**Kick-off: self-driving floor scrubber**

A rental firm places cleaning machines in hotels, offices and shops, and wants a compact robot that sweeps and scrubs hard floors by itself. Its units change sites often. They are pushed into vans, rammed into door frames and cared for by people who have never seen one before. We plan 1,500 a year. It is a middle-priced product: cost matters, but a unit that comes back broken costs the firm more than a good part.

What it must do:

- Scrub a path at least 320 mm wide and take the water up again. Pick up loose grit and crumbs in the same pass, right up to the skirting board.
- Carry 11 litres of clean water, and work 90 minutes on one fill and one charge.
- Travel at 0.8 m/s on the level. Climb a 1:12 access ramp, and hold still on it with the power off. Cross door sills 10 mm high.
- Stay within 550 mm wide, 650 mm long and 750 mm high, with everything that sticks out. Weigh no more than 70 kg dry, so that two people can load it.
- Find its own way among people and furniture. Stop when its front touches something, and never drive down a stair, at any speed. Anyone must be able to stop it with one hand.
- Charge itself at the firm's dock, whose contacts are centred 300 mm above the floor.
- Run in a hotel lobby at night without drawing complaints.

Site staff must empty, rinse and unclog it without tools. The firm's depot has ordinary hand tools and wants to change worn parts quickly.

The machine works wet, indoors, with mild detergents, and is hosed and wiped between rentals. Processes and suppliers are open.

---

**What the ramp and the stairs ask**

I size for the limit: 70 kg dry plus 11 kg of water, so 81 kg. On a 1:12 ramp that pulls back with 81 × 9.81 × 0.083 = 66 N. Scrubbing uphill adds perhaps 60 N of squeegee, brush and rolling drag, so I want about 130 N of push. On 140 mm tyres the ramp alone asks 2.3 N·m of each of two wheels.

Hub motors of 5 N·m give 2 × 5 / 0.07 = 143 N, and 110 rpm is 0.81 m/s. A spring-applied brake of 4 N·m in each hub holds the ramp without power. The two brakes give 114 N, or 1.4 m/s², so from full speed the robot needs about 0.23 m to stop. No bumper gives that much. Lidar and cameras must slow the robot first, and touch is the last resort.

**Where the wheels and the brush go**

A drive axle amidships with a castor at each end would turn in its own footprint. But on a 10 mm sill two rigid castors can carry the drive wheels off the floor. I put the axle at the rear and one 75 mm castor in front: three points, which stand on any floor. The price is a nose that swings 438 mm from the axle's middle.

For scrubbing, a disc is simple. At the brief's 320 mm, though, it takes 320 mm of length where a roller with its hood and tray takes 147, and it lifts no crumbs. A roller of 72 × 360 mm fits between castor and axle and throws dirt forward into a tray. The tyres run outside it, from 191 mm out. The squeegee behind is 410 mm wide. One side brush at the right front corner reaches 252 mm out, past the shell.

**Water over the battery**

A single tank with a bladder saves room, but a torn bladder ends a rental. Stacked tanks mean lifting one to reach the other. I stand two tanks side by side, 190 mm wide each and 6 mm apart, on a folded steel cradle. The clean one holds about 12 litres to its roof. The waste tank is 24 mm taller, for air over its water, and its level sensor stops work at 10 litres.

The battery lies below, ahead of the axle, so that the castor stays loaded. It stores 25.6 V × 40 Ah = 1,024 Wh in 10 kg. Lead-acid at 30 Wh/kg would weigh 34 kg and break the mass limit. A moulded liner under the tanks catches spills and drains them to the floor ahead of the squeegee.

**Two tools that must lie on the floor**

A single arm from the deck's pivot to the roller would be 119 mm long and tip the tray 15 degrees over a 30 mm lift. Four links of 60 mm keep the deck level. They lie horizontal at work, so brush drag neither lifts the deck nor digs it in. The deck's estimated 5.2 kg press with 51 N. At a friction of 0.4 that is 20 N at 36 mm, or 0.73 N·m. The 125 W motor, geared 3:1 by a toothed belt, gives 1.15 N·m at 1,000 rpm.

The squeegee hangs on four such links too. It weighs about 16 N, and a spring compressed by 18 mm at 2 N/mm adds 36 N. Each tool hangs from a self-locking 200 N actuator by a bobbin that slides 28 mm on its pin, so a sill can lift the tool while the actuator stands still. The squeegee's knobs grip in open slots, so a snagged one should pull off rearward instead of bending its carrier; the pull that this takes has to be measured.

The side brush motor's 0.7 N·m is about 10 N at the tuft tips. The true drag is to be measured.

**Taking knocks**

The chassis is 3 mm S355 plate, folded at its hatch tabs. Two bulkheads, the cradle and two side braces make a box on it. Milled aluminium posts clamp the hub shafts. With half of 81 kg on one wheel, 25.5 mm out from the post, the flatted and bored shaft sees 10 N·m over about 280 mm³, or 36 MPa. Even mild steel yields only at 235 MPa, but the load of a bump in handling has to be worked out and set against that.

The bumper rides on four brass sliders and gives 10 mm against two springs, from about 16 N at rest to 40 N home. Two proximity switches open as it moves. At full travel its inner face is about 2 to 4 mm from the chassis's front edge, which takes the hard blows.

**How it is made at 1,500 a year**

Shells, skirts, bumper and tray are injection moulded in ABS or PC-ABS. The shells have 3 mm walls, with drafted bosses or screw wells behind them; the bumper needs three slides, for its camera window and its flanks. Brackets and frame are laser-cut and folded, so they need no press tools. Those that work in the wet are 304 stainless or powder coated.

The roller's hood is an aluminium extrusion that holds the water gallery, the lip's T slot and the tray's rails in one section, closed by flat end plates. The squeegee body is curved and hollow, so it is gravity die cast with draft. The tanks are rotomoulded, which asks for large radii and openings cut afterwards. Spindles, bearing housings and guide rollers are turned. Motors, fan, pump, sensors, drivers, battery and brushes are bought.

**Leads, hoses and hands**

Hub cables leave through the hollow shafts. The roller motor's cable, the spray water's tube and the lid's cables each have a free loop. The suction hose must span 285 mm with the squeegee fully down; I allow 290 mm of corrugated hose, which bows aside when the squeegee lifts. That is tight and needs a trial fit. The fan blows down through a foam-lined pipe.

The stop button's two contacts break the main contactor's coil, so drives and tools lose power and the brakes fall in.

The hub motors go under the chassis first, then the cleaning module as one unit, then the castor. Battery, bulkheads, cradle and electronics follow, then bumper, face, panels, tanks, lid and rear shell. Squeegee, brushes and hatches come last.

In use the lid lifts by its ring. It weighs about 2.6 kg at 0.25 m, or 6.4 N·m, and two one-way hinges hold 8 N·m. Tanks lift out by their handles. Behind the magnetic right hatch the tray pulls out by its tab, and two thumb screws free the idle end and the roller. With the deck fully up, the roller passes under the opening's edge with only 1.4 mm, the idle plate with 0.9 mm.

The side brush hangs on a thumb screw too, because a button screw would need a hex key, which site staff don't have. Its head ends 18 mm over the floor, about 60 mm inside the bumper's edge. A closed strainer would clog out of reach under the liner, so this one has a sieve that lifts out through its port once the clean tank is off. Its loop, swung up, ends 1 mm under the liner's floor. The port is 31 mm wide, which leaves about 15 mm for a fingertip on each side of the loop.

**Against the brief**

Where I ask for a change below, the model that follows doesn't have it yet; it must be in before release.

- Size: met, 500 × 572 × 666 mm over side brush, rubbing strip and stop button.
- Dry mass 70 kg: estimated at 60 kg, to be weighed.
- Scrub path: met, 360 mm. The squeegee spans 410, but how well it takes the water up, also in turns, is to be tested.
- Loose dirt: the hood's nose rides 14 mm over the floor, so taller litter is pushed, not swept. Pickup is to be tested.
- Up to the skirting: missed on the left, where the roller ends 68 mm inside the shell, so the controller plans its routes with walls on the right. There the side brush reaches 4 mm past the shell; following a wall that closely is to be tested.
- 11 litres: met, with about 12 to the clean tank's roof.
- 90 minutes: 0.1 l/min makes 110 minutes, or 100 if every drop comes back and fills the waste tank first. Fan 250 W, roller 125 W, wheels about 70 W, side brush 20 W and electronics about 60 W drain the battery in 1.9 hours. To be tested.
- 0.8 m/s: not safely met. New tyres give 0.81 unloaded; 1 mm of wear or squash takes it just below, so hub motors faster than 111 rpm must be specified.
- Ramp: met in torque, with 143 N of push against 66, and 4 N·m of brake against 2.3. Grip on a wet ramp is to be tested.
- 10 mm sills: to be tested. The shell clears 28 mm, but at work the belt cover clears only 7 and the squeegee's body 12, so the deck must ride up over a sill or be lifted first.
- Touch: missed above creeping speed. The switches open after about 2 mm, and the other 8 mm stop the robot only from about 0.15 m/s, even if the brakes bite at once. Above the bumper, at 193 mm, nothing feels a touch. That part of the front needs touch strips that cut the drives; their heights, fixing and leads have to be worked out. The controller brings the robot down to 0.08 m/s, or less down a ramp, before it reaches anything that lidar, cameras or ultrasonic sensors see, which costs time among furniture. That allows the brakes 0.05 s to fall in, a guess to be measured.
- Stairs: to be tested. The drop sensors alone serve up to about 0.4 m/s; above that the upper depth camera must see the edge. The controller keeps to that speed, and slower down a ramp, unless the camera positively shows floor beyond the braking distance; shiny floors may then take longer.
- One-hand stop: met by the 44 mm button on the lid, as long as the contactor opens. If its contacts weld, the drives stay live, so a second, monitored contactor is needed.
- Dock: met in height, contacts centred at 300 mm; docking by itself is to be tested.
- Noise, and finding its way among people: to be tested.
- Care without tools: met for tanks, tray and squeegee; to be tested for the roller, whose way out is tight, for the side brush, whose thumb screw must be turned through the 28 mm under the bumper, and for the strainer, whose sieve comes up between two fingertips. How staff clear the 0.5 mm spray jets has to be worked out.
- Depot work: hand tools do it, but the time is to be tested. A new roller belt means letting the cleaning module down.
- Door frames: not shown. At 0.8 m/s the robot carries 26 J, and the bumper's springs take 0.3. What bumper and chassis do with the rest has to be worked out, then proved by ramming.
- Hosing: missed. Grilles and fan vents are open, so only parts that lift off may be hosed. The openings need baffles and the electronics sealed housings, to be proved with a hose; their cooling has to be worked out anew.
- Cost: not costed; parts and tooling must be priced before release.

Three more weak spots. The brakes have no hand release, so a dead robot drags with 114 N when it is pushed into a van. No lever reaches them inside the hubs, so they need a button that feeds their coils only while it is held, from a small battery of its own. Its place, and its wiring past the wheel driver, have to be worked out. I estimate that the castor lifts at about 185 N of push, and peak torque could give 371 N, so the driver ramps its starts at 0.5 m/s². With the ramp's pull and the drag that takes 41 + 66 + 60 = 167 N, within a tenth of that estimate, so an uphill start with full tanks has to be tried. With full tanks and an open lid I expect the robot to stand to about 11 degrees, which a tilt test must confirm.

design.py (build123d, millimetres) builds the pieces and their assembly, and ends with product, the parts list, where each made piece names the folder of its shop programs. Its other words: bodies: what moves as one, the first standing still; joins: how the copies of a body hold; joints: a tree, each at 0 in the pose drawn; stops: copies that meet at the end of a range; loops: pins that close a linkage; couples: gears, screws, belts and cables; followers: pushed along until they touch; rolls: how it runs on the floor; springs: their two ends; cables: drawn only; order: each copy with the way it comes from, and how far; show: about six seconds of the product at work; along: threaded on before the wire is fixed; yearly: how many are made in a year; spec: the ratings, loads, sizes and flows of such a product; drives: what moves each axis; tools: tool points with their payload. Part 1 of 5:

FILE: design.py
"""Commercial floor scrubbing robot. It faces -y; its own left is +x."""
import functools
import math

from build123d import *


SIDES = (1, -1)  # left, right
X, Y, Z = Vector(1, 0, 0), Vector(0, 1, 0), Vector(0, 0, 1)
CUT, KEEP, ASIDE = Mode.SUBTRACT, Mode.INTERSECT, Mode.PRIVATE
FAR = 700

# ---------------------------------------------------------------- skin
HALF_WIDTH, NOSE, TAIL, WIDEST_Y = 248, 282, 274, 70  # the plan at the belt line
FRONT_BOW, SIDE_BOW, REAR_BOW = 920, 1750, 1400
FRONT_CORNER, CORNER_TAPER, REAR_CORNER = 120, 0.025, 75  # the front corners tighten on the way up
FRONT_LEAN, SIDE_LEAN, REAR_LEAN = 0.095, 0.03, 0.035  # mm inward for each mm above the belt line
SKIRT_Z, BELT_Z, BUMPER_Z, SLOT_Z, BAND_Z, TOP_Z = 28, 152, 193, 224, 598, 647
WALL, GAP, DRAFT = 3, 0.4, 0.012  # moulded wall, half a seam, slope of bosses
COVE = WALL / 2  # radius in the corner between two moulded walls
SHELL_IN, BAND_IN = 1, 10  # the blue shell and the black band lie so far inside the plan
BEVEL_FOOT = (381, [(150, 1.33, 28), (230, 0.28, 25), (280, 0.09, 20), (760, 0, 60)])  # height at the nose; (way round, new slope, blend)
BEVEL_TOP = (420, [(152, 1.2, 25), (232, 0.3, 25), (280, 0.085, 20), (760, 0, 60)])
FRONT_SEAM = ((-133, SLOT_Z), (-118, BAND_Z))  # (y, z)
REAR_SEAM = ((168, BELT_Z), (149, BAND_Z))
SLOT_END, SLOT_END_R = ((-90, BELT_Z), (-101, SLOT_Z)), 6
SLOT_WALL_Y, SLOT_WALL_R, SLOT_EYE_X, SLOT_EYE_D = -205, 322, 205, 12  # back wall of the lidar slot, and the round vent near each end
SLOT_WALL_GAP = 3  # under that wall: the bumper rises with the chassis's nose as the castor takes load
BULGE, BULGE_R, BULGE_FROM = (-185, -231), 52, (100, 280)  # the bumper swells over the side brush
BUMPER_DRAFT, BUMPER_CHAMFER = 1.2, 5
BUMPER_TRAVEL, BUMPER_TUCK, TUCK_FROM, LAP = 10, 1.6, (200, 280), 1.3  # its flanks slide back under the thinned edges of their neighbours
NOTCH_X, NOTCH_Y, NOTCH_Z = (59, 76), (-273, -257), 165  # camera notch in the bumper, at its foot and at its top
WINDOW = (62, 14)  # for a depth camera
HATCH_Y, HATCH_Z, HATCH_R = (-152, 51), 103, 8
SKIRT_TAIL, SKIRT_TAIL_R = ((135, SKIRT_Z), (205, 108)), 70  # the lower edge sweeps up behind the wheel
RUB_Z, RUB_OUT, RUB_FROM = (110, 117, 136, 146), 7, (655, 700)  # rubbing strip round the tail
GRILLE_Y, GRILLE_Z, GRILLE_PITCH, GRILLE_SLOT = -159, {1: 459, -1: 336}, (5, 18), (15, 2.4)
OVAL_X, OVAL_Z, OVAL, SIDE_OVAL = 115, 569, (50, 28), (-58, 560)
LENS_Z, LENS_D = 440, 18
HOOD_ROOT, HOOD_LIP = (-226, (104, 536), (56, 598)), (-246, (50, 573), (47, 578))  # y, then (half width, z) below and above
BAND_SLOTS, BAND_SLOT_Z, BAND_SLOT = (-106, 142), 579, (8, 22)
GRIP_Y, GRIP_Z = (2, 85), 578  # a flush flap in each band; fingers push it in, and lift the lid by its ring
GRIP_PIN, GRIP_PIN_L, GRIP_EAR_X, GRIP_BACK, GRIP_OPEN = (3, 9.5), 20, 47, 3.65, 70  # the pins lie so far below the sill and behind the skin
RING_IN, RING_LAND, RING_TOP_IN, RING_RIM, RING_LEDGE = 7, 11, 38, 8, 12
HUMP_FROM, HUMP_OUT, HUMP_Z = (800, 856), (26, 50), TOP_Z - 7  # the ring's back swells over the hinges
STOP_Y, STOP_HOLE = -94, 22.3
SCREEN, SCREEN_Y, GLASS = (324, 194), 23, 1.5
SCREEN_MODULE = (306, 180)  # a 13.3 inch panel, behind its cover glass
FLAP, FLAP_Y, FLAP_T = (108, 56), 156, 2.5
FLAP_PIN, FLAP_SHAFT, FLAP_WELL_Z, FLAP_OPEN = (170, TOP_Z - 6), 115, TOP_Z - 18.7, 80  # (y, z)
LID_PIN, LID_OPEN, HINGE_X = (262, 609), 85, 50  # (y, z)
LID_PLATE, LID_PLATE_Z = (186, -185, 235), (614, 617)  # half width, front, back

# ---------------------------------------------------------------- frame
PLATE, SHEET, EDGE_BREAK = 3, 2, 0.5
FLOOR_Z = 149  # top of the chassis
UNDER_Z = FLOOR_Z - PLATE
CHASSIS_X, CHASSIS_Y = 235, (-264, 258)
HATCH_TABS, HATCH_TAB, MAGNET_Z, PEG_Z = ((225, -128), (242, 39)), (20, 70), 93, 78  # (x, y), clear of the way out for tray and roller; width, foot
PEG_SEAT, PEG_SLOT = 4.2, 3  # a hatch's front peg sets it in a round hole; the rear one has a slot, so much longer
FRONT_WALL_Y, REAR_WALL_Y, FRAME_X, FRAME_Z = -92, 210, 205, 592  # outer faces of the bulkheads
WAIST_X, WAIST_Z, FLANGE = 185, 296, 30  # below the waist the cables pass beside the bulkheads
FEET_X = (100, 180)
CRADLE_Z = 303  # top of the tank cradle's floor
BRACE_Y, BRACE_W, BRACE_Z = 106, 72, (316, 340)  # the side braces, and their screws in the cradle
MAST_Y, MAST_X, MAST_Z = -216, 142, (257, 540)  # the sensor frame's face, half width, foot and top
BATTERY, BATTERY_Y, TRAY_T = (330, 150, 142), -9, 2
CLAMP_W, BATTERY_PAD, PAD_SQUEEZED = 52, (18, 50, 6), 4
BATTERY_Z = FLOOR_Z + TRAY_T
SLIDERS, SLIDER, SLIDER_Z = ((96, -222), (206, -104)), (14, 8), (UNDER_Z - 1, FLOOR_Z + 5)  # carry the bumper in slots; head and neck across
KEYHOLE, KEYHOLE_AHEAD, OVERRUN = 12, 8, 4  # the rear sliders enter by keyholes, and their slots run on past the stop
BUMPER_EAR_X, GUSSET_T, GUSSET_Z = 199, 1.8, 161  # the bumper's top runs back along each flank; a gusset ties each front boss to its face
BEAM_X, BEAM_Y = 118, (-235, -204)  # the bumper's carrier
BUMP_SPRING, BUMP_SPRING_AT, TONGUE = (1.4, 16, 9, 39, 32), (28, -214, FLOOR_Z + 2), (5, 7)  # wire, outside, coils, free, fitted: 2 x 8 N at rest

# ---------------------------------------------------------------- running gear
WHEEL_D, WHEEL_W, WHEEL_X, AXLE_Y = 140, 45, 213.5, 100
AXLE_Z = WHEEL_D / 2
SHAFT_D, SHAFT_FLATS, SHAFT_BORE = 16, 12, 7.5  # hub motor shaft
POST, POST_X, POST_HOLE, CAP_H, CAP_GAP, CAP_SLOT, CAP_SINK = (30, 52), 173, 20, 20, 0.3, SHAFT_D + 0.2, (11, 6)
POST_PIN, POST_PIN_X, LEAD_IN = (4, 16), 9, 0.5  # two spring pins set each wheel's toe
CASTOR_Y, CASTOR_D, CASTOR_H, CASTOR_TRAIL, CASTOR_W = -196, 75, 100, 30, 36
CASTOR_PLATE, CASTOR_HOLES = (78, 78, 2.5), (64, 64)
BRUSH_AT, BRUSH_D, BRUSH_TUFTS = (-179, -218), 146, 36
BRUSH_MOTOR_Z, HUB_Z, BRUSH_PEG_R = 65, (34, 58), 15

# ---------------------------------------------------------------- lifts
LINK, LINK_W, LINK_T = 60, 18, 8  # between the pins
LINK_RISE = {"deck": 30, "squeegee": 15}  # the far end stands so much higher when lifted; the deck's links lie level at work
PIVOT_L, BUSH_FLANGE = 10, 1.1  # the pivot's shoulder, and how far the link stands off its ear
LINK_REACH = {tool: math.sqrt(LINK**2 - rise**2) for tool, rise in LINK_RISE.items()}
PIVOT_Y, PIVOT_Z, EAR_X = {"deck": 105, "squeegee": 141}, {"deck": (48, 98), "squeegee": (63, 113)}, 120
LINK_WAY = {"deck": -1, "squeegee": 1}
DROP, STROKE = {"deck": 30, "squeegee": 25}, 40  # down to the floor; each lift runs on to its end switch, and leaves its tool afloat
ACTUATOR_AT, SHELF_Z, HANGER_W = {"deck": (0, -123), "squeegee": (55, 232)}, 130, 36
HANGER_REACH = {"deck": 33, "squeegee": 21}  # from the lift pin to the hanger's web
BOBBIN, BOBBIN_RIM, BOBBIN_GROOVE, LIFT_PIN = (26, 14, 8.2), 2.9, PLATE + 0.4, 50  # rim, groove and bore across; shoulder of an ISO 7379 screw
BOBBIN_Z, BOBBIN_H = SHELF_Z - BOBBIN_RIM - 0.2, 2 * BOBBIN_RIM + BOBBIN_GROOVE
FLOAT, LIFT_WASHER, SPACER = 28, (18, 6.4, 1.6), (10, 30)  # at work the deck can rise 18 and fall 10, the squeegee 13 and 15
ROD_END_Z, ACTUATOR_Z = BOBBIN_Z + LIFT_PIN + LIFT_WASHER[2], FLOOR_Z + SPACER[1]
LIFT_SPRING = (1.5, 18, 5, 44, LIFT_PIN - BOBBIN_H)  # wire, outside, coils, free, fitted: adds 36 N to the squeegee's 16 at work

# ---------------------------------------------------------------- roller deck
ROLLER_D, ROLLER_L, ROLLER_Y, DOG = 72, 360, -14, 17  # DOG: hexagon across flats
ROLLER_PLAY = 1  # between each dog's end and its socket's floor: the core grows in warm water
ROLLER_Z = ROLLER_D / 2 + DROP["deck"]
HOOD_X, HOOD_Y, HOOD_Z, HOOD_T, HOOD_RAMP = 183, (-116, 31), (44, 107), 3, (16, 12)  # its nose is a ramp, so long and high
HOOD_BREAK = 0.3
HOOD_PORTS, GALLERY, GALLERY_D, JETS, INLET_X = ((20, 95), (25.5, 49), (-102, 87)), (ROLLER_Y, 112), 6.8, 8, 0  # (y, z)
GALLERY_TOP, JET, JET_D = GALLERY[1] + 7, (4, 4), 0.5  # the jets are M4 inserts: 0.24 bar at the pump's 0.4 l/min
BELT_PITCH, BELT_W, BELT_TEETH, PULLEY_TEETH, BELT_SPAN = 3, 9, 115, (16, 48), 123.55  # HTD 3M
MOTOR_Z, MOTOR_L, MOTOR_PCD, BELT_TAKE_UP = 112, 80, 38, 1.2  # the motor slides so far each way, to tension the belt
INLET = (13, 21)  # the push-in elbow: its tube's height and its reach
MOTOR_Y = ROLLER_Y - math.sqrt(BELT_SPAN**2 - (MOTOR_Z - ROLLER_Z) ** 2)
PULLEY_X, PULLEY_FACE, PULLEY_RIM, PULLEY_HUB = 194, 10.3, 1.2, 8
BEARING = (12, 28, 8)  # 6001
HOUSING, HOUSING_FLANGE, HOUSING_PCD, HOUSING_HOLES, HOUSING_SEAT = (36, 21), (52, 4), 44, (90, 210, 330), 2  # (across, long); floor under the bearings
COVER_R, COVER_H, COVER_T = (27, 29), 31, 2
END_T = 4  # the end plates
PLATE_X = HOOD_X + END_T

# ---------------------------------------------------------------- squeegee
SQUEEGEE_Y, SQUEEGEE_R, SQUEEGEE_X, SQUEEGEE_W, SQUEEGEE_Z = 245, 1000, 205, 26, (37, 55)
SQUEEGEE_TURN = math.degrees(math.asin(SQUEEGEE_X / SQUEEGEE_R))
BLADE_T, STRAP_T, STRAP_H, BLADE_BITE, BLADE_SCREWS = 3, 1.5, 16, 0.25, (-10.4, -5.2, 0, 5.2, 10.4)  # degrees
KNOB_X, PAD_H, SPIGOT = 90, 5, (30, 22, 22)  # outside, bore, height
CARRIER_Z, CARRIER_Y = SQUEEGEE_Z[1] + PAD_H, (186, 262)
GUIDE_AT, GUIDE_D, GUIDE_Z, GUIDE_SINK = (224, 236), 22, (43, 93), 10.4
GUIDE_BORES, GUIDE_T = (8.2, 14), 4  # for the pin and its head; the bracket's sheet
CHEEK_X, CHEEK_Y, CHEEK_TOP, CHEEK_R, CHEEK_SCREW_Z = GUIDE_AT[0] - 15, (184, 244), 84, 14, 74  # the side blades close the ends

# ---------------------------------------------------------------- tanks
TANK, TANK_R, TANK_WALL, TANK_X, TANK_Y, TANK_Z = (190, 280), 24, 4, 98, 59, 308
CLEAN_H, WASTE_H, LEVEL_Z = 260, 284, (335, 533)  # the waste tank keeps an air space over its 10 litres; level sensors: clean, waste
NECK, SPOUT, NECK_H, NECK_RIM = (112, 70), (56, -98), 14, 9  # across, and y from the tank's middle; the waste is poured away from its pipes
CHIMNEY, CHIMNEY_D, TANK_STEP = 20, 56, (36, 70)  # the waste tank's ports stand above the liner's floor, under a step (y, slope)
PORT_X, PORT_Y, PIPE_D, PIPE_WALL, PIPE_L = 37, 76, 32, 2.5, 238  # ports from the tank's middle
PIPE_GRIP = PIPE_D - 0.15  # sockets that push on
HANDLE_Y, HANDLE_SPAN, HANDLE_H, VENT_Y, WASHER_T = 0, 120, 36, -90, 2
RIVET_NUT = (7, 17, 10, 1)  # body across and long, head across and high
TANK_SPIGOT, SEAL_L, SEAL_PLUG = 13, 24, 12  # spigots under a tank; a port seal's sleeve, and how far a fitting enters it from below
LINER, LINER_T, SEAL_D = (394, 288, 55), 2.5, 38
FAN_AT, FAN_D, FAN_Z, FAN_FEET_R = (-TANK_X - PORT_X, TANK_Y + PORT_Y), 100, (164, 275), 42
HOSE_AT, TAP_AT = (-TANK_X + PORT_X, TANK_Y + PORT_Y), (TANK_X - PORT_X, TANK_Y + PORT_Y)
PORT_Z = [CRADLE_Z + LINER_T + high for high in (CHIMNEY, CHIMNEY, 0)]  # fan, hose, tap
HOSE_D, CUFF_END = 28, SEAL_L + 7  # the suction hose has the spigot's bore; its cuff ends so far under the port
HOSE_WAY = [(-14, 210, 66, 72), (0, 203, 68, 58)]  # through the chassis: the hose bows to the left while the squeegee is up
VALVE_AT = (30, 84)
DRAIN_AT, DRAIN, DRAIN_HOSE = (45, 168), (11, 7, 14), 13  # the liner's drain: outside, bore, length
EXHAUST_AT, EXHAUST, EXHAUST_Z, EXHAUST_HOLE = (-79, 182), (40, 2), (134, 240), 46  # takes the fan's wet air down through the chassis

# ---------------------------------------------------------------- electrics
LIDAR_Y = -236
BUMP_AT = (105, BEAM_Y[0] - 7)  # they see the carrier's edge, and open when it leaves them
DROP_AT = {"front": (60, -250), "side": (227, -50), "rear": (222, 190)}  # ahead of the castor; ahead of and behind each tyre's outer half
BOARD, BOARD_R, BOARD_Z, BOARD_T, STANDOFF = (200, 120), 3, 360, 1.6, 10
BOARD_HOLES, BOARD_HOLE = [(a * x, b * y) for x, y in ((95, 55), (41, 39)) for a in SIDES for b in SIDES], 3.2
SOCKET_H, SOCKETS = 7, {  # on the board, from its middle
    **{name: (18 * k - 76, -50) for k, name in enumerate(("supply", "contactor", "suction fan", "side brush", "deck lift", "squeegee lift", "pump", "valve",
        "dock", "wheel driver"))},
    **{name: (22 * k - 72, 50) for k, name in enumerate(("side ultrasonic", "right ultrasonic", "cooling fan", "computer", "lid", "left ultrasonic", "roller driver",
        "battery"))},
    **{name: (s * 91, 41 - 17 * k) for s, side, tank in ((1, "left", "clean"), (-1, "right", "waste"))
        for k, name in enumerate((f"{side} side drop", f"{side} bump", f"{side} front drop", f"{side} rear drop", f"{tank} level"))}}
HUB_CABLE, DECK_CABLE, DECK_TUBE, GROMMET_HOLE = (141, 82), (45, -140), (-45, -140), 18  # where they pass the chassis
GROMMETS = [HUB_CABLE, (-HUB_CABLE[0], HUB_CABLE[1]), DECK_CABLE, DECK_TUBE, DRAIN_AT]
CHARGE_Z, CHARGE, REAR_CAMERA_Z = 300, (80, 26), 345  # the rear camera finds the dock, and guards reversing


# ---------------------------------------------------------------- features
def on(point, up, across=None):
    """A place whose z axis points along up."""
    return Location(Plane(point, across, up) if across else Plane(point, z_dir=up))


def section_plane(axis, at):
    """The plane across an axis; its sketches read (y, z), (x, z) or (x, y)."""
    return {"x": Plane.YZ.offset(at), "y": Plane.XZ.offset(-at), "z": Plane.XY.offset(at)}[axis]


def drawn(sketch, axis, low, high, mode):
    return extrude(sketch, high - low, dir={"x": X, "y": Y, "z": Z}[axis], mode=mode)


def slab(axis, outline, low, high, r=0, mode=Mode.ADD):
    """An outline drawn along an axis. Its corners have radius r, or their own as a third number."""
    with BuildSketch(section_plane(axis, low)) as sketch:
        Polygon(*[p[:2] for p in outline], align=None)
        for p in outline:
            if radius := p[2] if len(p) > 2 else r:
                fillet(sketch.vertices().sort_by_distance((*p[:2], 0))[0], radius)
    return drawn(sketch.sketch, axis, low, high, mode)


def rect(middle, size):
    return [(middle[0] + a * size[0] / 2, middle[1] + b * size[1] / 2) for a, b in ((-1, -1), (1, -1), (1, 1), (-1, 1))]


def both_sides(half):
    """An outline and its mirror image."""
    return half + [(-p[0], *p[1:]) for p in half[::-1]]


def windows(axis, openings, low, high, r=8, mode=CUT):
    """Rounded openings (u, v, wide, high) along an axis."""
    with BuildSketch(section_plane(axis, low)) as sketch:
        for u, v, wide, tall in openings:
            with Locations((u, v)):
                if wide == tall and wide <= 2 * r:
                    Circle(wide / 2)
                elif min(wide, tall) <= 2 * r:
                    SlotOverall(max(wide, tall), min(wide, tall), rotation=90 * (tall > wide))
                else:
                    RectangleRounded(wide, tall, r)
    return drawn(sketch.sketch, axis, low, high, mode)


def block(x, y, z, mode=Mode.ADD):
    """A box between two values of x, y and z."""
    with Locations(tuple(sum(v) / 2 for v in (x, y, z))):
        return Box(*(abs(v[1] - v[0]) for v in (x, y, z)), mode=mode)


def rods(points, way, d, length, end=None, mode=Mode.ADD):
    """Round bodies from these points along a way; end: their diameter at the far end."""
    with Locations([on(p, way) for p in points]):
        foot = (Align.CENTER, Align.CENTER, Align.MIN)
        return Cone(d / 2, end / 2, length, align=foot, mode=mode) if end is not None else Cylinder(d / 2, length, align=foot, mode=mode)


def turned(profile, mode=Mode.ADD):
    """A profile of (radius, z) turned about z. A third number rounds that corner."""
    with BuildSketch(Plane.XZ) as sketch:
        Polygon(*[p[:2] for p in profile], align=None)
        for *corner, radius in (p for p in profile if len(p) > 2):
            fillet(sketch.vertices().sort_by_distance((*corner, 0))[0], radius)
    return revolve(sketch.sketch.faces(), Axis.Z, mode=mode)


def fold(axis, middle, low, high, t, mode=Mode.ADD):
    """Sheet of thickness t bent along a middle line, with an inner radius of t."""
    points = [complex(*p) for p in middle]
    ways = [(b - a) / abs(b - a) for a, b in zip(points, points[1:])]
    faces = []
    for side in SIDES:
        face = []
        for p, u, v in zip(points, ways[:1] + ways, ways + ways[-1:]):
            corner = p + side * 1j * t * (u + v) / abs(u + v) ** 2
            turn = (v / u).imag * side
            face.append((corner.real, corner.imag, 0 if abs(turn) < 1e-9 else t if turn > 0 else 2 * t))
        faces.append(face)
    return slab(axis, faces[0] + faces[1][::-1], low, high, mode=mode)


def shared(faces, others):
    """The edges along which two sets of faces meet."""
    theirs = {edge for face in others for edge in face.edges()}
    return [edge for face in faces for edge in face.edges() if edge in theirs]


def around(centre, r, angles):
    return [(centre[0] + r * math.cos(math.radians(a)), centre[1] + r * math.sin(math.radians(a))) for a in angles]


def ease(s, span):
    """Rises smoothly from 0 to 1 over a span."""
    t = min(max((s - span[0]) / (span[1] - span[0]), 0), 1)
    return t * t * (3 - 2 * t)


# ---------------------------------------------------------------- the plan, and bodies drawn from it
def line_y(line, z):
    """y on a seam at height z."""
    (y0, z0), (y1, z1) = line
    return y0 + (y1 - y0) * (z - z0) / (z1 - z0)


@functools.cache
def arcs(z, inset):
    """The left half of the plan at height z: five tangent arcs (centre, radius, from, to), nose to tail."""
    rise = max(z - BELT_Z, 0)
    tighter = min(inset, 12) + max(inset - 12, 0) / 2
    side_r = SIDE_BOW - inset
    side = complex(HALF_WIDTH - SIDE_LEAN * rise - SIDE_BOW, WIDEST_Y)
    angle = lambda v: math.atan2(v.imag, v.real)
    ends = []
    for way, reach, bow, corner in ((-1, NOSE - FRONT_LEAN * rise, FRONT_BOW, FRONT_CORNER - CORNER_TAPER * rise), (1, TAIL - REAR_LEAN * rise, REAR_BOW, REAR_CORNER)):
        centre, r = complex(0, way * (reach - bow)), corner - tighter
        apart, a, b = side - centre, bow - inset - r, side_r - r
        along = (a * a - b * b + abs(apart) ** 2) / (2 * abs(apart))
        knee = max((centre + apart / abs(apart) * complex(along, s * math.sqrt(a * a - along * along)) for s in (1, -1)), key=lambda v: v.real)
        ends.append((centre, bow - inset, knee, r, angle(knee - centre), angle(knee - side)))
    (c0, r0, k0, q0, a0, b0), (c1, r1, k1, q1, a1, b1) = ends
    return (c0, r0, -math.pi / 2, a0), (k0, q0, a0, b0), (side, side_r, b0, b1), (k1, q1, b1, a1), (c1, r1, a1, math.pi / 2)


def skin_x(y, z, inset):
    """How far out the skin lies at (y, z)."""
    c, r, *_ = next(a for a in arcs(z, inset) if y <= a[0].imag + a[1] * math.sin(a[3]))
    return c.real + math.sqrt(r * r - (y - c.imag) ** 2)


def skin_y(x, z, inset, way=-1):
    """Where the skin lies at (x, z), in front (way -1) or behind."""
    bow, corner = arcs(z, inset)[::-way][:2]
    c, r, *_ = bow if abs(x) <= bow[1] * math.cos(bow[3 if way < 0 else 2]) else corner
    return c.imag + way * math.sqrt(r * r - (abs(x) - c.real) ** 2)


def crease(rule, lift=0):
    """Height of a crease by the way round from the nose: straight slopes with blends between them."""
    def height(s):
        z, slope = rule[0] + lift, 0
        for at, new, blend in rule[1]:
            past = s - at
            z += (new - slope) * (past if past > blend else max(past + blend, 0) ** 2 / (4 * blend))
            slope = new
        return z
    return height


def station(s, height, inset):
    """The point that lies s round the plan from the nose, by the left. height and inset are numbers, or follow s."""
    lengths = [r * (b - a) for _, r, a, b in arcs(BELT_Z, 0)]
    s = (s + sum(lengths)) % (2 * sum(lengths)) - sum(lengths)
    z, deep = (v(abs(s)) if callable(v) else v for v in (height, inset))
    left, k = abs(s), 0
    while k < 4 and left > lengths[k]:
        left, k = left - lengths[k], k + 1
    c, r, a, b = arcs(z, deep)[k]
    turn = a + (b - a) * left / lengths[k]
    return Vector(math.copysign(c.real + r * math.cos(turn), s), c.imag + r * math.sin(turn), z)


def rail(height, inset, ends=True, steps=80):
    """Two curves once round the robot: its two ends, or else its two sides."""
    half = sum(r * (b - a) for _, r, a, b in arcs(BELT_Z, 0))
    return [Edge.make_spline([station(half * (first - ends / 2 + i / steps), height, inset) for i in range(steps + 1)], parameters=list(range(steps + 1)))
        for first in (0, 1)]


def side_rail(height, inset):
    return rail(height, inset, ends=False)


def bumper_rail(z, inset):
    """The nose's plan, with its right corner drawn out round the side brush; it is closed across the middle."""
    rise = max(z - BELT_Z, 0)
    centre, r = Vector(BULGE[0] + SIDE_LEAN * rise, BULGE[1] + FRONT_LEAN * rise, z), BULGE_R - inset
    on = lambda s: station(s, z, lambda s: inset + BUMPER_TUCK * ease(s, TUCK_FROM))
    ahead = lambda s: (on(s + 1) - on(s - 1)).normalized()
    bulge = lambda a: (centre + Vector(r, 0).rotate(Axis.Z, a), Vector(0, 1).rotate(Axis.Z, a))
    blend = lambda p, u, q, v, n: Edge.make_bezier(p, p + u * (q - p).length / 3, q - v * (q - p).length / 3, q).positions([i / n for i in range(1, n)])
    nose, flank = (-s for s in BULGE_FROM)
    points = [*(on(s) for s in range(-460, flank + 1, 10)), *blend(on(flank), ahead(flank), *bulge(180), 7), *(bulge(a)[0] for a in range(180, 281, 10)),
              *blend(*bulge(280), on(nose), ahead(nose), 8), *(on(s) for s in range(nose, 461, 10))]
    return [Edge.make_spline(points, parameters=list(range(len(points)))), Edge.make_spline([points[-1], points[0]], parameters=[0, 1])]


def lofted(rows, closed, around=rail):
    """Ruled faces from rail to rail. closed: the rows are a wall's section, which gives a ring; else a body with flat ends."""
    rails = [around(*row) for row in rows]
    pairs = zip(rails, rails[1:] + rails[:1] if closed else rails[1:])
    faces = [Face.make_surface_from_curves(a, b) for low, high in pairs for a, b in zip(low, high)]
    ends = [] if closed else [Face(Wire(rails[i])) for i in (0, -1)]
    solid = Solid(Shell(faces + ends))
    return solid if solid.volume > 0 else Solid(solid.wrapped.Reversed())


def shell_rows(deep):
    """The blue skin, that far under its paint, from just above the belt line to the top of its bevel."""
    return [(BELT_Z + GAP, SHELL_IN + deep), (crease(BEVEL_FOOT, -deep / 8), SHELL_IN + deep), (crease(BEVEL_TOP), BAND_IN - GAP + deep)]


@functools.cache
def blue_ring(around=rail):
    return lofted(shell_rows(0) + shell_rows(WALL)[::-1], True, around)


@functools.cache
def black_ring(around=rail):
    low, high = crease(BEVEL_TOP, GAP), BAND_Z - GAP
    return lofted([(low, BAND_IN), (high, BAND_IN), (high, BAND_IN + WALL), (low, BAND_IN + WALL)], True, around)


def seam(line, way, z):
    """A point (y, z) on the edge of the panel that lies ahead of (way -1) or behind a seam."""
    return line_y(line, z) + way * GAP, z


def beyond_seam(line, way):
    return [seam(line, way, 0), seam(line, way, FAR), (way * FAR, FAR), (way * FAR, 0)]


def skin_plate(z, inset, low, high, mode=Mode.ADD):
    """A flat plate with the outline of the plan at height z."""
    return extrude(Face(Wire(rail(z, inset))).moved(Location((0, 0, low - z))), high - low, dir=Z, mode=mode)


# ---------------------------------------------------------------- where the units sit
def chord_place(a, b, above):
    """On the skin, between two of its points, looking outward."""
    a, b = Vector(a), Vector(b)
    return on((a + b) / 2, (b - a).cross(Vector(above) - (a + b) / 2).normalized(), (b - a).normalized())


def oval_places():
    reach, band = OVAL[0] / 2 + 3, lambda x, z=OVAL_Z: (x, skin_y(x, z, BAND_IN), z)
    front = [chord_place(band(x - reach), band(x + reach), (Vector(band(x - reach, OVAL_Z + 9)) + band(x + reach, OVAL_Z + 9)) / 2) for x in (OVAL_X, -OVAL_X)]
    (y, z), flank = SIDE_OVAL, lambda y, z: (-skin_x(y, z, BAND_IN), y, z)
    return [*front, chord_place(flank(y + reach, z), flank(y - reach, z), (Vector(flank(y + reach, z + 9)) + flank(y - reach, z + 9)) / 2)]


def behind_window(foot, top, z):
    """A depth camera's face, behind a sloping wall that runs from foot to top (y, z)."""
    rise = Vector(0, top[0] - foot[0], top[1] - foot[1]).normalized()
    out = X.cross(rise)
    return on(Vector(0, line_y((foot, top), z), z) - out * (WALL + 0.5), out, X)


def grip_place(side):
    """On a band's skin, level with its grip flap's pin: x along the band, y upward, z outward."""
    y, z = sum(GRIP_Y) / 2, GRIP_Z - GRIP_PIN[0]
    band = lambda y, z: Vector(side * skin_x(y, z, BAND_IN), y, z)
    along = (band(y + side, z) - band(y - side, z)).normalized()
    return on(band(y, z), along.cross(band(y, z + 1) - band(y, z)).normalized(), along)


def spot(place, *point):
    return (place * Pos(*point)).position


OVAL_PLACES, OVAL_SEAT = oval_places(), WALL + 0.3
CAMERA, BASE_WINDOW_Z, HOOD_WINDOW_Z = (66, 17, 14), 177, 562
BASE_CAMERA = behind_window((NOTCH_Y[0], NOTCH_Z), (NOTCH_Y[1], BUMPER_Z), BASE_WINDOW_Z)
HOOD_CAMERA = behind_window((HOOD_ROOT[0], HOOD_ROOT[1][1]), (HOOD_LIP[0], HOOD_LIP[1][1]), HOOD_WINDOW_Z)
REAR_CAMERA = on((0, skin_y(CAMERA[0] / 2, REAR_CAMERA_Z + CAMERA[1] / 2, SHELL_IN + WALL, 1) - 0.5, REAR_CAMERA_Z), Y, X)
GRIP_PLACES = [grip_place(s) for s in SIDES]
GRIP_HALF = (GRIP_Y[1] - GRIP_Y[0]) / 2
WHEEL_PLACES = [on((s * WHEEL_X, AXLE_Y, AXLE_Z), s * X, Y) for s in SIDES]
POST_PLACES = [Pos(s * POST_X, AXLE_Y, AXLE_Z) for s in SIDES]
CASTOR_PLACE, BRUSH_PLACE = Pos(0, CASTOR_Y, CASTOR_H), Pos(*BRUSH_AT, 0)
HOUSING_PLACES = [on((s * PLATE_X, ROLLER_Y, ROLLER_Z), s * X, s * Y) for s in SIDES]
MOTOR_PLACE = on((HOOD_X, MOTOR_Y, MOTOR_Z), X, Y)
BELT_WAY = Vector(0, ROLLER_Y - MOTOR_Y, ROLLER_Z - MOTOR_Z).normalized()
BELT_SLANT = math.asin((PULLEY_TEETH[0] - PULLEY_TEETH[1]) * BELT_PITCH / (2 * math.pi * BELT_SPAN))
BELT_PLACE = on((PULLEY_X + PULLEY_RIM + PULLEY_FACE / 2, MOTOR_Y, MOTOR_Z), X, BELT_WAY)
PULLEY_PLACES = [  # turned so that their grooves meet the belt's teeth
    BELT_PLACE * Pos(x, 0, -PULLEY_RIM - PULLEY_FACE / 2) * Rot(0, 0, 90 - math.degrees(BELT_SLANT) - 360 / teeth * (0.5 - run / BELT_PITCH % 1))
    for x, teeth, run in zip((0, BELT_SPAN), PULLEY_TEETH, (0, BELT_SPAN * math.cos(BELT_SLANT)))]
SHAFT_PLACES = [p * Pos(0, 0, x - PULLEY_X) for p, x in zip(PULLEY_PLACES, (HOOD_X, PLATE_X))]
ACTUATOR_PLACES = [Pos(*at, ACTUATOR_Z) for at in ACTUATOR_AT.values()]
TANK_PLACES = [Pos(s * TANK_X, TANK_Y, TANK_Z) for s in SIDES]  # clean, waste
TANK_ROOFS = [place * Pos(0, 0, high) for place, high in zip(TANK_PLACES, (CLEAN_H, WASTE_H))]
HINGE_PLACES = [Pos(s * HINGE_X, *LID_PIN) for s in SIDES]
ISOLATORS = around(FAN_AT, FAN_FEET_R, (285, 65, 165))
POST_PINS = [spot(place, s * POST_PIN_X, 0, FLOOR_Z - AXLE_Z) for place in POST_PLACES for s in SIDES]
BUFFERS = [(s * x, FRONT_WALL_Y - 16, FRAME_Z + SHEET) for x in (50, 165) for s in SIDES]
BOARD_PLACE = on((0, FRONT_WALL_Y - STANDOFF, BOARD_Z), -Y, X)
BOARD_POSTS = [(x, FRONT_WALL_Y, BOARD_Z + z) for x, z in BOARD_HOLES]
LINKS = {f"{side} {level} {tool} link": (tool, s, z) for tool in PIVOT_Y for level, z in zip(("lower", "upper"), PIVOT_Z[tool])
    for side, s in zip(("left", "right"), SIDES)}


def link_ends(tool, side, z):
    """A link's two pivots, on the outer faces of the ears."""
    return Vector(side * EAR_X, PIVOT_Y[tool], z), Vector(side * EAR_X, PIVOT_Y[tool] + LINK_WAY[tool] * LINK_REACH[tool], z + LINK_RISE[tool])


def link_place(tool, side, z):
    near, far = link_ends(tool, side, z)
    return on(near + side * X * BUSH_FLANGE, side * X, (far - near).normalized())


def on_squeegee(turn, out, z):
    """The point that lies so many degrees along the squeegee's curve, and out behind its middle."""
    (x, y), = around((0, SQUEEGEE_Y - SQUEEGEE_R), SQUEEGEE_R + out, [90 - turn])
    return Vector(x, y, z)


def squeegee_y(x):
    return SQUEEGEE_Y - SQUEEGEE_R + math.sqrt(SQUEEGEE_R**2 - x * x)


def on_wall(x, z):
    return on((x, FRONT_WALL_Y, z), -Y, X)


# Boxed units with a flange: (body, flange holes along x and y, screw size, places)
UNITS = {
    "Computer": ((130, 100, 42), (144, 80), 4, [on_wall(-52, 505)]),
    "Roller driver": ((58, 86, 26), (0, 100), 4, [on_wall(82, 505)]),
    "Wheel driver": ((124, 84, 31), (138, 60), 4, [on_wall(106, 205)]),
    "Fuse block": ((76, 70, 30), (0, 82), 4, [on_wall(-140, 208)]),
    "Contactor": ((46, 52, 48), (0, 66), 4, [on_wall(-64, 208)]),
    "Water pump": ((72, 44, 50), (86, 0), 4, [Pos(120, 176, FLOOR_Z)]),
    "Water valve": ((30, 26, 46), (44, 0), 4, [Pos(*VALVE_AT, FLOOR_Z)]),
    "Charging contacts": ((*CHARGE, 59), (94, 0), 4, [on((0, REAR_WALL_Y, CHARGE_Z), Y, X)]),
    "Drop sensor": ((22, 16, 18), (32, 0), 3, [on((s * x, y, UNDER_Z), -Z, X if name == "front" else Y) for name, (x, y) in DROP_AT.items() for s in SIDES]),
    "Bump switch": ((20, 12, 10), (30, 0), 3, [Pos(s * BUMP_AT[0], BUMP_AT[1], FLOOR_Z) for s in SIDES]),
    "Level sensor": ((26, 26, 12), (36, 0), 3, [on((s * TANK_X, REAR_WALL_Y, z), Y, X) for s, z in zip(SIDES, LEVEL_Z)]),
    "Face camera": ((24, 24, 12), (34, 0), 3, [on((0, MAST_Y, LENS_Z), -Y, X)]),
    "Loudspeaker": ((52, 52, 22), (62, 42), 3, [on((MAST_X, GRILLE_Y, GRILLE_Z[1]), X, Y)]),
    "Cooling fan": ((60, 60, 15), (50, 50), 4, [on((-MAST_X, GRILLE_Y, GRILLE_Z[-1]), -X, Y)]),
}
ON_FRONT_WALL, ON_SENSOR_FRAME = ("Computer", "Roller driver", "Wheel driver", "Fuse block", "Contactor"), ("Face camera", "Loudspeaker", "Cooling fan")
UNIT_FLANGE = {3: 3, 4: 4}  # its thickness, by the screw's size
FAN_DUCT = 57  # of a standard 60 mm fan


def unit_holes(name):
    _, span, d, _ = UNITS[name]
    return [(x, y, UNIT_FLANGE[d]) for x, y in dict.fromkeys(rect((0, 0), span))]


# ---------------------------------------------------------------- screws
PITCH = {3: 0.5, 4: 0.7, 5: 0.8, 6: 1, 8: 1.25}
CLEAR = {3: 3.4, 4: 4.5, 4.2: 4.5, 5: 5.5, 5.5: 5.8, 6: 6.6}
BOSS = {4.2: (3.4, 8.4), 5.5: (4.4, 9.4)}  # pilot hole and outside, for a tapping screw in plastic


class Screws:
    """Screws of one kind that do one job. A place is the middle of the face that bears on the work."""
    all = []

    def __init__(self, kind, up, points=None):
        self.kind, self.places = kind, [on(p, up) for p in points] if points else up
        self.d, self.length = (float(v) for v in kind.split()[-1].lstrip("M").split("x"))
        before = sum(len(s.places) for s in Screws.all if s.kind == kind)
        self.names = [f"{kind}-{before + i + 1}" for i in range(len(self.places))]
        Screws.all.append(self)

    def rods(self, d, length, start=0, end=None):
        """Round bodies along the shanks, from start under the head."""
        make = lambda plane: Solid.make_cylinder(d / 2, length, plane) if end is None else Solid.make_cone(d / 2, end / 2, length, plane)
        return [make(Plane(p * Pos(0, 0, -start) * Rot(180, 0, 0))) for p in self.places]

    def threads(self, within, start, end):
        """The tapped holes that they enter in a bought unit at this place."""
        ends = [[list(spot(within.inverse() * p, 0, 0, -deep)) for deep in (start, end)] for p in self.places]
        return [{"male": False, "d": self.d, "pitch": PITCH[self.d], "from": a, "to": b} for a, b in ends if Vector(a).length < 80]


def clearance(*groups):
    add([rod for g in groups for rod in g.rods(CLEAR[g.d], g.length + 1, -1)], mode=CUT)


def tapped(*groups):
    add([rod for g in groups for rod in g.rods(g.d, g.length + 4, -1)], mode=CUT)


def blind_depths(group):
    """How far under the head a blind hole is tapped, and drilled."""
    return group.length + 2 * PITCH[group.d], group.length + 5 * PITCH[group.d]


def blind(group, within=Location(), start=0):
    thread, deep = blind_depths(group)
    core = group.d - PITCH[group.d]
    for bodies in (group.rods(group.d, thread - start, start), group.rods(core, deep - start, start), group.rods(core, 0.3 * core, deep, 0)):
        add([b.moved(within.inverse()) for b in bodies], mode=CUT)


def bosses(group, grip, reach, side=0):
    """Cored screw bosses from the frame's sheet to the middle of a panel's wall; reach gives that distance from the head."""
    outside, inside, (pilot, across) = [], [], BOSS[group.d]
    for place in group.places:
        if place.position.X * side >= 0:
            plane, long = Plane(place * Pos(0, 0, -grip) * Rot(180, 0, 0)), reach(place.position) - grip
            outside.append(Solid.make_cone(across / 2, across / 2 + DRAFT * long, long, plane))
            inside.append(Solid.make_cone(pilot / 2, pilot / 2 - 0.01 * long, long - WALL / 2 - 0.3, plane))
    add(outside)
    add(inside, mode=CUT)


def mirrored(points):
    return [(s * p[0], *p[1:]) for s in SIDES for p in points]


def outward(kind, points, way=1):
    """Screws on both flanks whose heads face outward, or inward with way -1."""
    return Screws(kind, [on((s * x, y, z), way * s * X) for s in SIDES for x, y, z in points])


def in_units(kind, places, points, up=Z):
    return Screws(kind, [place * on(p, up) for place in places for p in points])


M3x6, M3x8, M4x6, M4x8, M4x10, M4x12 = (f"Button screw M{size}" for size in ("3x6", "3x8", "4x6", "4x8", "4x10", "4x12"))
M4x40, M5x6, M5x8, M5x10, M5x20, M6x10 = (f"Button screw M{size}" for size in ("4x40", "5x6", "5x8", "5x10", "5x20", "6x10"))
M6x16, M6x25, KNOB = "Cap screw M6x16", "Cap screw M6x25", "Star knob M6x12"
TAPPER, BIG_TAPPER, THUMB, BRUSH_THUMB, SET3, SET4, PLUG = "Tapping screw 4.2x13", "Tapping screw 5.5x25", "Thumb screw M4x12", "Thumb screw M5x12", "Set screw M3x3", "Set screw M4x6", "Set screw M8x8"
POST_BOLTS = in_units(M6x16, POST_PLACES, [(x, y, FLOOR_Z - AXLE_Z) for x, y in rect((0, 0), (15, 36))])
CAP_BOLTS = in_units(M6x25, POST_PLACES, [(0, s * 17, SHAFT_FLATS / 2 - CAP_H + CAP_SINK[1]) for s in SIDES], -Z)
CASTOR_BOLTS = in_units(M6x10, [CASTOR_PLACE], [(x, y, -CASTOR_PLATE[2]) for x, y in rect((0, 0), CASTOR_HOLES)], -Z)
CASTOR_BRACKET_BOLTS = Screws(M6x10, -Z, [(x, y, UNDER_Z - PLATE) for x, y in rect((0, CASTOR_Y), (128, 52))])
BRUSH_BRACKET_BOLTS = Screws(M6x10, -Z, [(BRUSH_AT[0] + 46, BRUSH_AT[1] + s * 13, UNDER_Z - PLATE) for s in SIDES])
BRUSH_MOTOR_SCREWS = Screws(M3x8, -Z, [(*p, BRUSH_MOTOR_Z - PLATE) for p in around(BRUSH_AT, 15, range(45, 360, 90))])
HUB_SET_SCREW = Screws(SET4, -X, [(BRUSH_AT[0] - 9.5, BRUSH_AT[1], HUB_Z[1] - 7)])
BRUSH_SCREW = Screws(BRUSH_THUMB, -Z, [(*BRUSH_AT, HUB_Z[0] - 4)])
LINK_BRACKET_BOLTS = Screws(M6x10, -Z, [(x, y, UNDER_Z - PLATE) for x, y in rect((0, sum(PIVOT_Y.values()) / 2), (160, 28))])
DECK_BRACKET_SCREWS = Screws(M4x10, Y, [(x, HOOD_Y[1] + PLATE, z) for x, z in rect((0, ROLLER_Z + 1), (180, 26))])
DRIVE_PLATE_SCREWS = Screws(M4x12, X, [(PLATE_X, *p) for p in HOOD_PORTS])
IDLE_PLATE_SCREWS = Screws(THUMB, -X, [(-PLATE_X, *p) for p in HOOD_PORTS[::2]])
HOUSING_SCREWS = [in_units(M4x8, [place], [(*p, HOUSING_FLANGE[1]) for p in around((0, 0), HOUSING_PCD / 2, HOUSING_HOLES)]) for place in HOUSING_PLACES]
MOTOR_SCREWS = in_units(M4x10, [MOTOR_PLACE], [(*p, END_T) for p in around((0, 0), MOTOR_PCD / 2, range(45, 360, 90))])
PULLEY_SET_Z = 2 * PULLEY_RIM + PULLEY_FACE + PULLEY_HUB / 2
PULLEY_SET_SCREWS = [in_units(kind, [place], [(x, 0, PULLEY_SET_Z)], X) for kind, place, x in zip((SET3, SET4), PULLEY_PLACES, (5.5, 11.5))]
COVER_SCREWS = Screws(M4x6, X, [(PLATE_X + COVER_T, y, z) for y, z in ((-60, 122), (-86, 57))])
GALLERY_PLUGS = outward(PLUG, [(HOOD_X - 0.5, *GALLERY)])
HANGER_FOOT = {"deck": HOOD_Z[1], "squeegee": CARRIER_Z + PLATE}
HANGER_SCREWS = {tool: Screws(M4x8, Z, [(x + s * 9, y - LINK_WAY[tool] * (HANGER_REACH[tool] + 14), HANGER_FOOT[tool] + PLATE) for s in SIDES])
    for tool, (x, y) in ACTUATOR_AT.items()}
ACTUATOR_SCREWS = in_units(M4x40, ACTUATOR_PLACES, [(s * 23, 0, 4) for s in SIDES])
BLADE_OUT = SQUEEGEE_W / 2 - BLADE_BITE
STRAP_Z = SQUEEGEE_Z[1] - 1 - STRAP_H / 2
STRAP_SCREWS = {way: Screws(M4x10, [on(on_squeegee(a, way * (BLADE_OUT + BLADE_T + STRAP_T), STRAP_Z), (on_squeegee(a, way, 0) - on_squeegee(a, 0, 0)))
    for a in BLADE_SCREWS]) for way in SIDES}
KNOBS = Screws(KNOB, Z, mirrored([(KNOB_X, squeegee_y(KNOB_X), CARRIER_Z + PLATE)]))
GUIDE_SCREWS = Screws(M4x10, Z, mirrored([(x, squeegee_y(x), SQUEEGEE_Z[1] + GUIDE_T) for x in (172, 190)]))
CHEEK_SCREW_Y = (CHEEK_Y[0] + 8, CHEEK_Y[0] + 30)
CHEEK_SCREWS = outward(M4x10, [(CHEEK_X + BLADE_T + STRAP_T - BLADE_BITE, y, CHEEK_SCREW_Z) for y in CHEEK_SCREW_Y])
FAN_SCREWS = Screws(M4x8, -Z, [(*p, UNDER_Z) for p in ISOLATORS])
BATTERY_SCREWS = Screws(M5x10, Z, mirrored([(BATTERY[0] / 2 + 18, BATTERY_Y + s * 16, BATTERY_Z + TRAY_T) for s in SIDES]))
FOOT_SCREWS = [Screws(M5x8, Z, mirrored([(x, y, FLOOR_Z + t) for x in (FEET_X[0] + 14, FEET_X[1] - 14)]))
    for y, t in ((FRONT_WALL_Y - 13, SHEET), (REAR_WALL_Y + 13, PLATE))]
CRADLE_SCREWS = [outward(kind, [(FRAME_X - SHEET + t, y, z) for z in (328, 428, 528)])
                 for kind, y, t in ((M5x6, FRONT_WALL_Y + 18, SHEET), (M5x8, REAR_WALL_Y - 18, PLATE))]
BRACE_HOLES = [BRACE_Y + s * (BRACE_W / 2 - 10) for s in SIDES]
BRACE_SCREWS = outward(M5x6, [(FRAME_X, y, z) for y in BRACE_HOLES for z in BRACE_Z])
BRACE_FOOT_SCREWS = Screws(M5x8, Z, mirrored([(FRAME_X + 13, y, FLOOR_Z + SHEET) for y in BRACE_HOLES]))
MAST_SCREWS = Screws(M5x6, Y, mirrored([(MAST_X + 14, FRONT_WALL_Y + SHEET, z) for z in (380, 520)]))
LINER_SCREWS = Screws(M4x10, Z, [(0, TANK_Y + s * (LINER[1] / 2 - 11), CRADLE_Z + LINER_T + WASHER_T) for s in SIDES])
HANDLE_SCREWS = [in_units(M5x20, [place], [(s * HANDLE_SPAN / 2, HANDLE_Y, RIVET_NUT[3] + 6) for s in SIDES]) for place in TANK_ROOFS]
BOARD_SCREWS = Screws(M3x6, -Y, [(x, y - STANDOFF - BOARD_T, z) for x, y, z in BOARD_POSTS])
UNIT_SCREWS = {name: in_units(kind, UNITS[name][3], unit_holes(name)) for kind, units in (
    (M3x6, ("Drop sensor", "Bump switch", "Level sensor")), (M3x8, ON_SENSOR_FRAME[:2]), (M4x8, ON_FRONT_WALL + ON_SENSOR_FRAME[2:]),
    (M4x10, ("Water pump", "Water valve", "Charging contacts")))
    for name in units}
LIDAR_SCREWS = Screws(M3x6, Z, [(x, LIDAR_Y + y, MAST_Z[0] + SHEET) for x, y in ((-18, -14), (18, -14), (0, 7))])
CAMERA_SCREWS = [in_units(M3x6, [place], [(s * 22, 0, -CAMERA[2] - SHEET) for s in SIDES], -Z) for place in (BASE_CAMERA, HOOD_CAMERA, REAR_CAMERA)]
CAMERA_FOOT_SCREWS = Screws(M4x6, Y, mirrored([(53, REAR_WALL_Y + SHEET, REAR_CAMERA_Z)]))
TAB_T = 2.5  # the skirts' tabs lie on the chassis
SKIRT_SCREWS = Screws(M4x8, Z, mirrored([(CHASSIS_X - 8, y, FLOOR_Z + TAB_T) for y in (0, 155)]))
TAIL_SKIRT_SCREWS = Screws(M4x8, Z, mirrored([(130, 248, FLOOR_Z + TAB_T)]))
BUMPER_SCREWS = [Screws(BIG_TAPPER, -Z, mirrored([(*at, SLIDER_Z[0])])) for at in SLIDERS]  # the front pair also clamps the carrier

SLOT_LINER_SCREWS = Screws(TAPPER, Z, mirrored([(100, -238, MAST_Z[0] + SHEET)]))
FRONT_SHELL_SCREWS = Screws(TAPPER, Y, mirrored([(120, MAST_Y + SHEET, z) for z in (320, 368)]))
VISOR_SCREWS = Screws(TAPPER, Y, mirrored([(100, MAST_Y + SHEET, z) for z in (460, 520)]))
SIDE_PANEL_SCREWS = outward(TAPPER, [(FRAME_X - 2 * SHEET, y, z) for y in (-40, 130) for z in (375, 490)], -1)
SIDE_BAND_SCREWS = outward(TAPPER, [(FRAME_X - 2 * SHEET, y, z) for y, z in ((-14, 564), (112, 565))], -1)
REAR_BAND_SCREWS = Screws(TAPPER, -Y, mirrored([(140, REAR_WALL_Y - PLATE, 583)]))
REAR_SHELL_SCREWS = Screws(M4x8, Y, mirrored([(150, REAR_WALL_Y + WALL, z) for z in (230, 470)]))
LEDGE_IN = RING_TOP_IN + RING_RIM + RING_LEDGE / 2
LID_SCREWS = Screws(TAPPER, -Z, mirrored([(x, y, LID_PLATE_Z[0])
    for x, y in ((skin_x(-60, TOP_Z, LEDGE_IN), -60), (skin_x(110, TOP_Z, LEDGE_IN), 110), (80, skin_y(80, TOP_Z, LEDGE_IN)), (100, skin_y(100, TOP_Z, LEDGE_IN, 1)))]))
TOP_SCREWS = Screws(TAPPER, -Z, mirrored([(32, STOP_Y - 14, LID_PLATE_Z[0]), (75, 132, LID_PLATE_Z[0])]))  # posts that take a blow on the stop button
HINGE_HOLES = (-68, -51)  # in the moving leaf, from the pin
HINGE_LID_SCREWS = in_units(M5x8, HINGE_PLACES, [(-12, y, LID_PLATE_Z[0] - LID_PIN[1]) for y in HINGE_HOLES], -Z)
HINGE_FRAME_SCREWS = in_units(M5x8, HINGE_PLACES, [(x, -34, FRAME_Z - PLATE - LID_PIN[1]) for x in (-12, 12)], -Z)


# ---------------------------------------------------------------- clinch nuts, wherever a sheet is thinner than its screw
CLINCH, CLINCH_SHANK = {3: (4.2, 6.3, 1.5), 4: (5.4, 7.9, 2), 5: (6.4, 8.7, 2), 6: (8.7, 11, 4)}, 0.9  # hole, body across, body high


def flanged(*units):
    return [(UNIT_SCREWS[name], UNIT_FLANGE[UNIT_SCREWS[name].d]) for name in units]


CLINCHED = {  # a sheet's thickness, and its screws with the thickness that they clamp to it
    "Chassis-1": (PLATE, [
        (CASTOR_BRACKET_BOLTS, PLATE), (BRUSH_BRACKET_BOLTS, PLATE), (LINK_BRACKET_BOLTS, PLATE), (ACTUATOR_SCREWS, 4 + SPACER[1]), (BATTERY_SCREWS, 2 * TRAY_T),
        *zip(FOOT_SCREWS, (SHEET, PLATE)), (BRACE_FOOT_SCREWS, SHEET), (SKIRT_SCREWS, TAB_T), (TAIL_SKIRT_SCREWS, TAB_T), *flanged("Water pump", "Water valve")]),
    "Front bulkhead-1": (SHEET, flanged(*ON_FRONT_WALL)),
    "Rear bulkhead-1": (PLATE, [(REAR_SHELL_SCREWS, WALL), *flanged("Charging contacts")]),
    "Tank cradle-1": (SHEET, [*zip(CRADLE_SCREWS, (SHEET, PLATE)), (BRACE_SCREWS, SHEET), (LINER_SCREWS, LINER_T + WASHER_T)]),
    "Sensor frame-1": (SHEET, [(MAST_SCREWS, SHEET), *flanged(*ON_SENSOR_FRAME)]),
    "Castor bracket-1": (PLATE, [(CASTOR_BOLTS, CASTOR_PLATE[2])]),
    "Squeegee carrier-1": (PLATE, [(HANGER_SCREWS["squeegee"], PLATE)]),
}
NUTS = [  # sheet, size, and the place on the sheet's far face
    *((sheet, int(screws.d), place * on((0, 0, -grip - t), -Z)) for sheet, (t, groups) in CLINCHED.items() for screws, grip in groups for place in screws.places),
    *(("Front bulkhead-1", 4, on((x, y, FRAME_Z - SHEET), -Z)) for x, y, _ in BUFFERS)]


def nuts_in(sheet):
    """Each nut's name, and its place."""
    return {f"Clinch nut M{d}-{sum(nut[1] == d for nut in NUTS[:i + 1])}": place for i, (host, d, place) in enumerate(NUTS) if host == sheet}


def nut_holes(sheet):
    add([Solid.make_cylinder(CLINCH[d][0] / 2, PLATE, Plane(place * Pos(0, 0, -PLATE))) for host, d, place in NUTS if host == sheet], mode=CUT)


# ---------------------------------------------------------------- shells
def grille(side):
    """The slots in one flank of the front shell."""
    with BuildSketch(Plane.YZ.offset(side * FRAME_X)) as slots:
        with Locations([(GRILLE_Y + (column - 4.5) * GRILLE_PITCH[0], GRILLE_Z[side] + (row - (1 + column % 2) / 2) * GRILLE_PITCH[1]) for column in range(10)
            for row in range(2 + column % 2)]):
            SlotOverall(*GRILLE_SLOT, rotation=90)
    return extrude(slots.sketch, 40, dir=side * X, mode=ASIDE)


def make_front_shell(slotted=True):
    with BuildPart() as shell:
        add(blue_ring())
        slab("x", [seam(FRONT_SEAM, -1, SLOT_Z), seam(FRONT_SEAM, -1, FAR), (-FAR, FAR), (-FAR, SLOT_Z)], -FAR, FAR, mode=KEEP)
        bosses(FRONT_SHELL_SCREWS, SHEET, lambda p: p.Y - skin_y(p.X, p.Z, SHELL_IN + WALL / 2))
        if slotted:
            add([grille(side) for side in SIDES], mode=CUT)
    return shell.part


def hood(deep):
    """The hood over the upper camera, that far under its face."""
    sections = []
    for (y, (low_x, low_z), (high_x, high_z)), back, r in ((HOOD_ROOT, 0, 9), (HOOD_LIP, 1, 2)):
        low_z, high_z = low_z + deep * (2.15 - back * 1.85), high_z - deep * (1.4 - back)
        with BuildSketch(Plane.XZ.offset(-y - deep * back)) as section:
            Polygon(*both_sides([(low_x - deep * (3 - back * 2.5), low_z), (high_x - deep * (1.4 - back), high_z)]), align=None)
            fillet(section.vertices(), r * (1 - deep / 8))
        sections.append(section.sketch.face())
    with BuildPart() as body:
        loft(sections, ruled=True)
        if deep:
            extrude(sections[0], 2 * WALL, dir=Y, taper=-2)
    return body.part


def band_body(deep, around=rail):
    """All that lies more than so deep under the black band."""
    return lofted([(z, BAND_IN + deep) for z in (SLOT_Z + 100, TOP_Z)], False, around)


def oval_seat(place):
    """A flat seat behind the wall for an ultrasonic sensor."""
    with BuildSketch(Plane(place).offset(-OVAL_SEAT)) as small:
        SlotOverall(OVAL[0] + 7, OVAL[1] + 7)
    with BuildSketch(Plane(place).offset(2 - OVAL_SEAT)) as large:
        SlotOverall(OVAL[0] + 8.4, OVAL[1] + 8.4)
    loft([small.sketch.face(), large.sketch.face()], ruled=True)


def make_visor():
    with BuildPart() as visor:
        add(black_ring())
        slab("x", beyond_seam(FRONT_SEAM, -1), -FAR, FAR, mode=KEEP)
        add(hood(0) - band_body(WALL / 2))
        add(hood(WALL), mode=CUT)
        for place in OVAL_PLACES[:2]:
            oval_seat(place)
        bosses(VISOR_SCREWS, SHEET, lambda p: p.Y - skin_y(p.X, p.Z, BAND_IN + WALL / 2))
        windows("y", [(OVAL_X, OVAL_Z, *OVAL), (-OVAL_X, OVAL_Z, *OVAL), (0, LENS_Z, LENS_D, LENS_D), (0, HOOD_WINDOW_Z + 1, *WINDOW)], -NOSE, -200, r=20)
    return visor.part


def lap(edge, inset, heights, lean=0):
    """Bevels the inside of a front edge, so that the bumper slides under it"""
    x, (low, high) = skin_x(edge, BELT_Z, inset) - LAP, heights
    slab("y", [(0, low), (x, low), (x - lean * (high - low), high), (0, high)], -FAR, edge + 3 * BUMPER_TRAVEL, mode=CUT)


def make_side_panel(side):
    with BuildPart() as panel:
        add(blue_ring(side_rail))
        corner = (line_y(SLOT_END, SLOT_Z) + GAP, SLOT_Z, SLOT_END_R)
        slab("x", [seam(FRONT_SEAM, 1, FAR), seam(FRONT_SEAM, 1, SLOT_Z), corner, seam(SLOT_END, 1, HATCH_Z), seam(REAR_SEAM, -1, HATCH_Z),
            seam(REAR_SEAM, -1, FAR)], 100, FAR, mode=KEEP)
        lap(SLOT_END[0][0], SHELL_IN, (BELT_Z, BUMPER_Z + 1), (BUMPER_CHAMFER - BUMPER_DRAFT) / (BUMPER_Z - BELT_Z) + SIDE_LEAN)
        bosses(SIDE_PANEL_SCREWS, SHEET, lambda p: skin_x(p.Y, p.Z, SHELL_IN + WALL / 2) - p.X, 1)
        if side < 0:
            mirror(about=Plane.YZ, mode=Mode.REPLACE)
    return panel.part


def grip_holes(side):
    """Where each of a grip flap's two pins leaves its lug, and the way in."""
    plane = Plane(GRIP_PLACES[side < 0])
    return [(plane.from_local_coords((s * (GRIP_EAR_X + 5), 0, -GRIP_PIN[1])), -s * plane.x_dir) for s in SIDES]
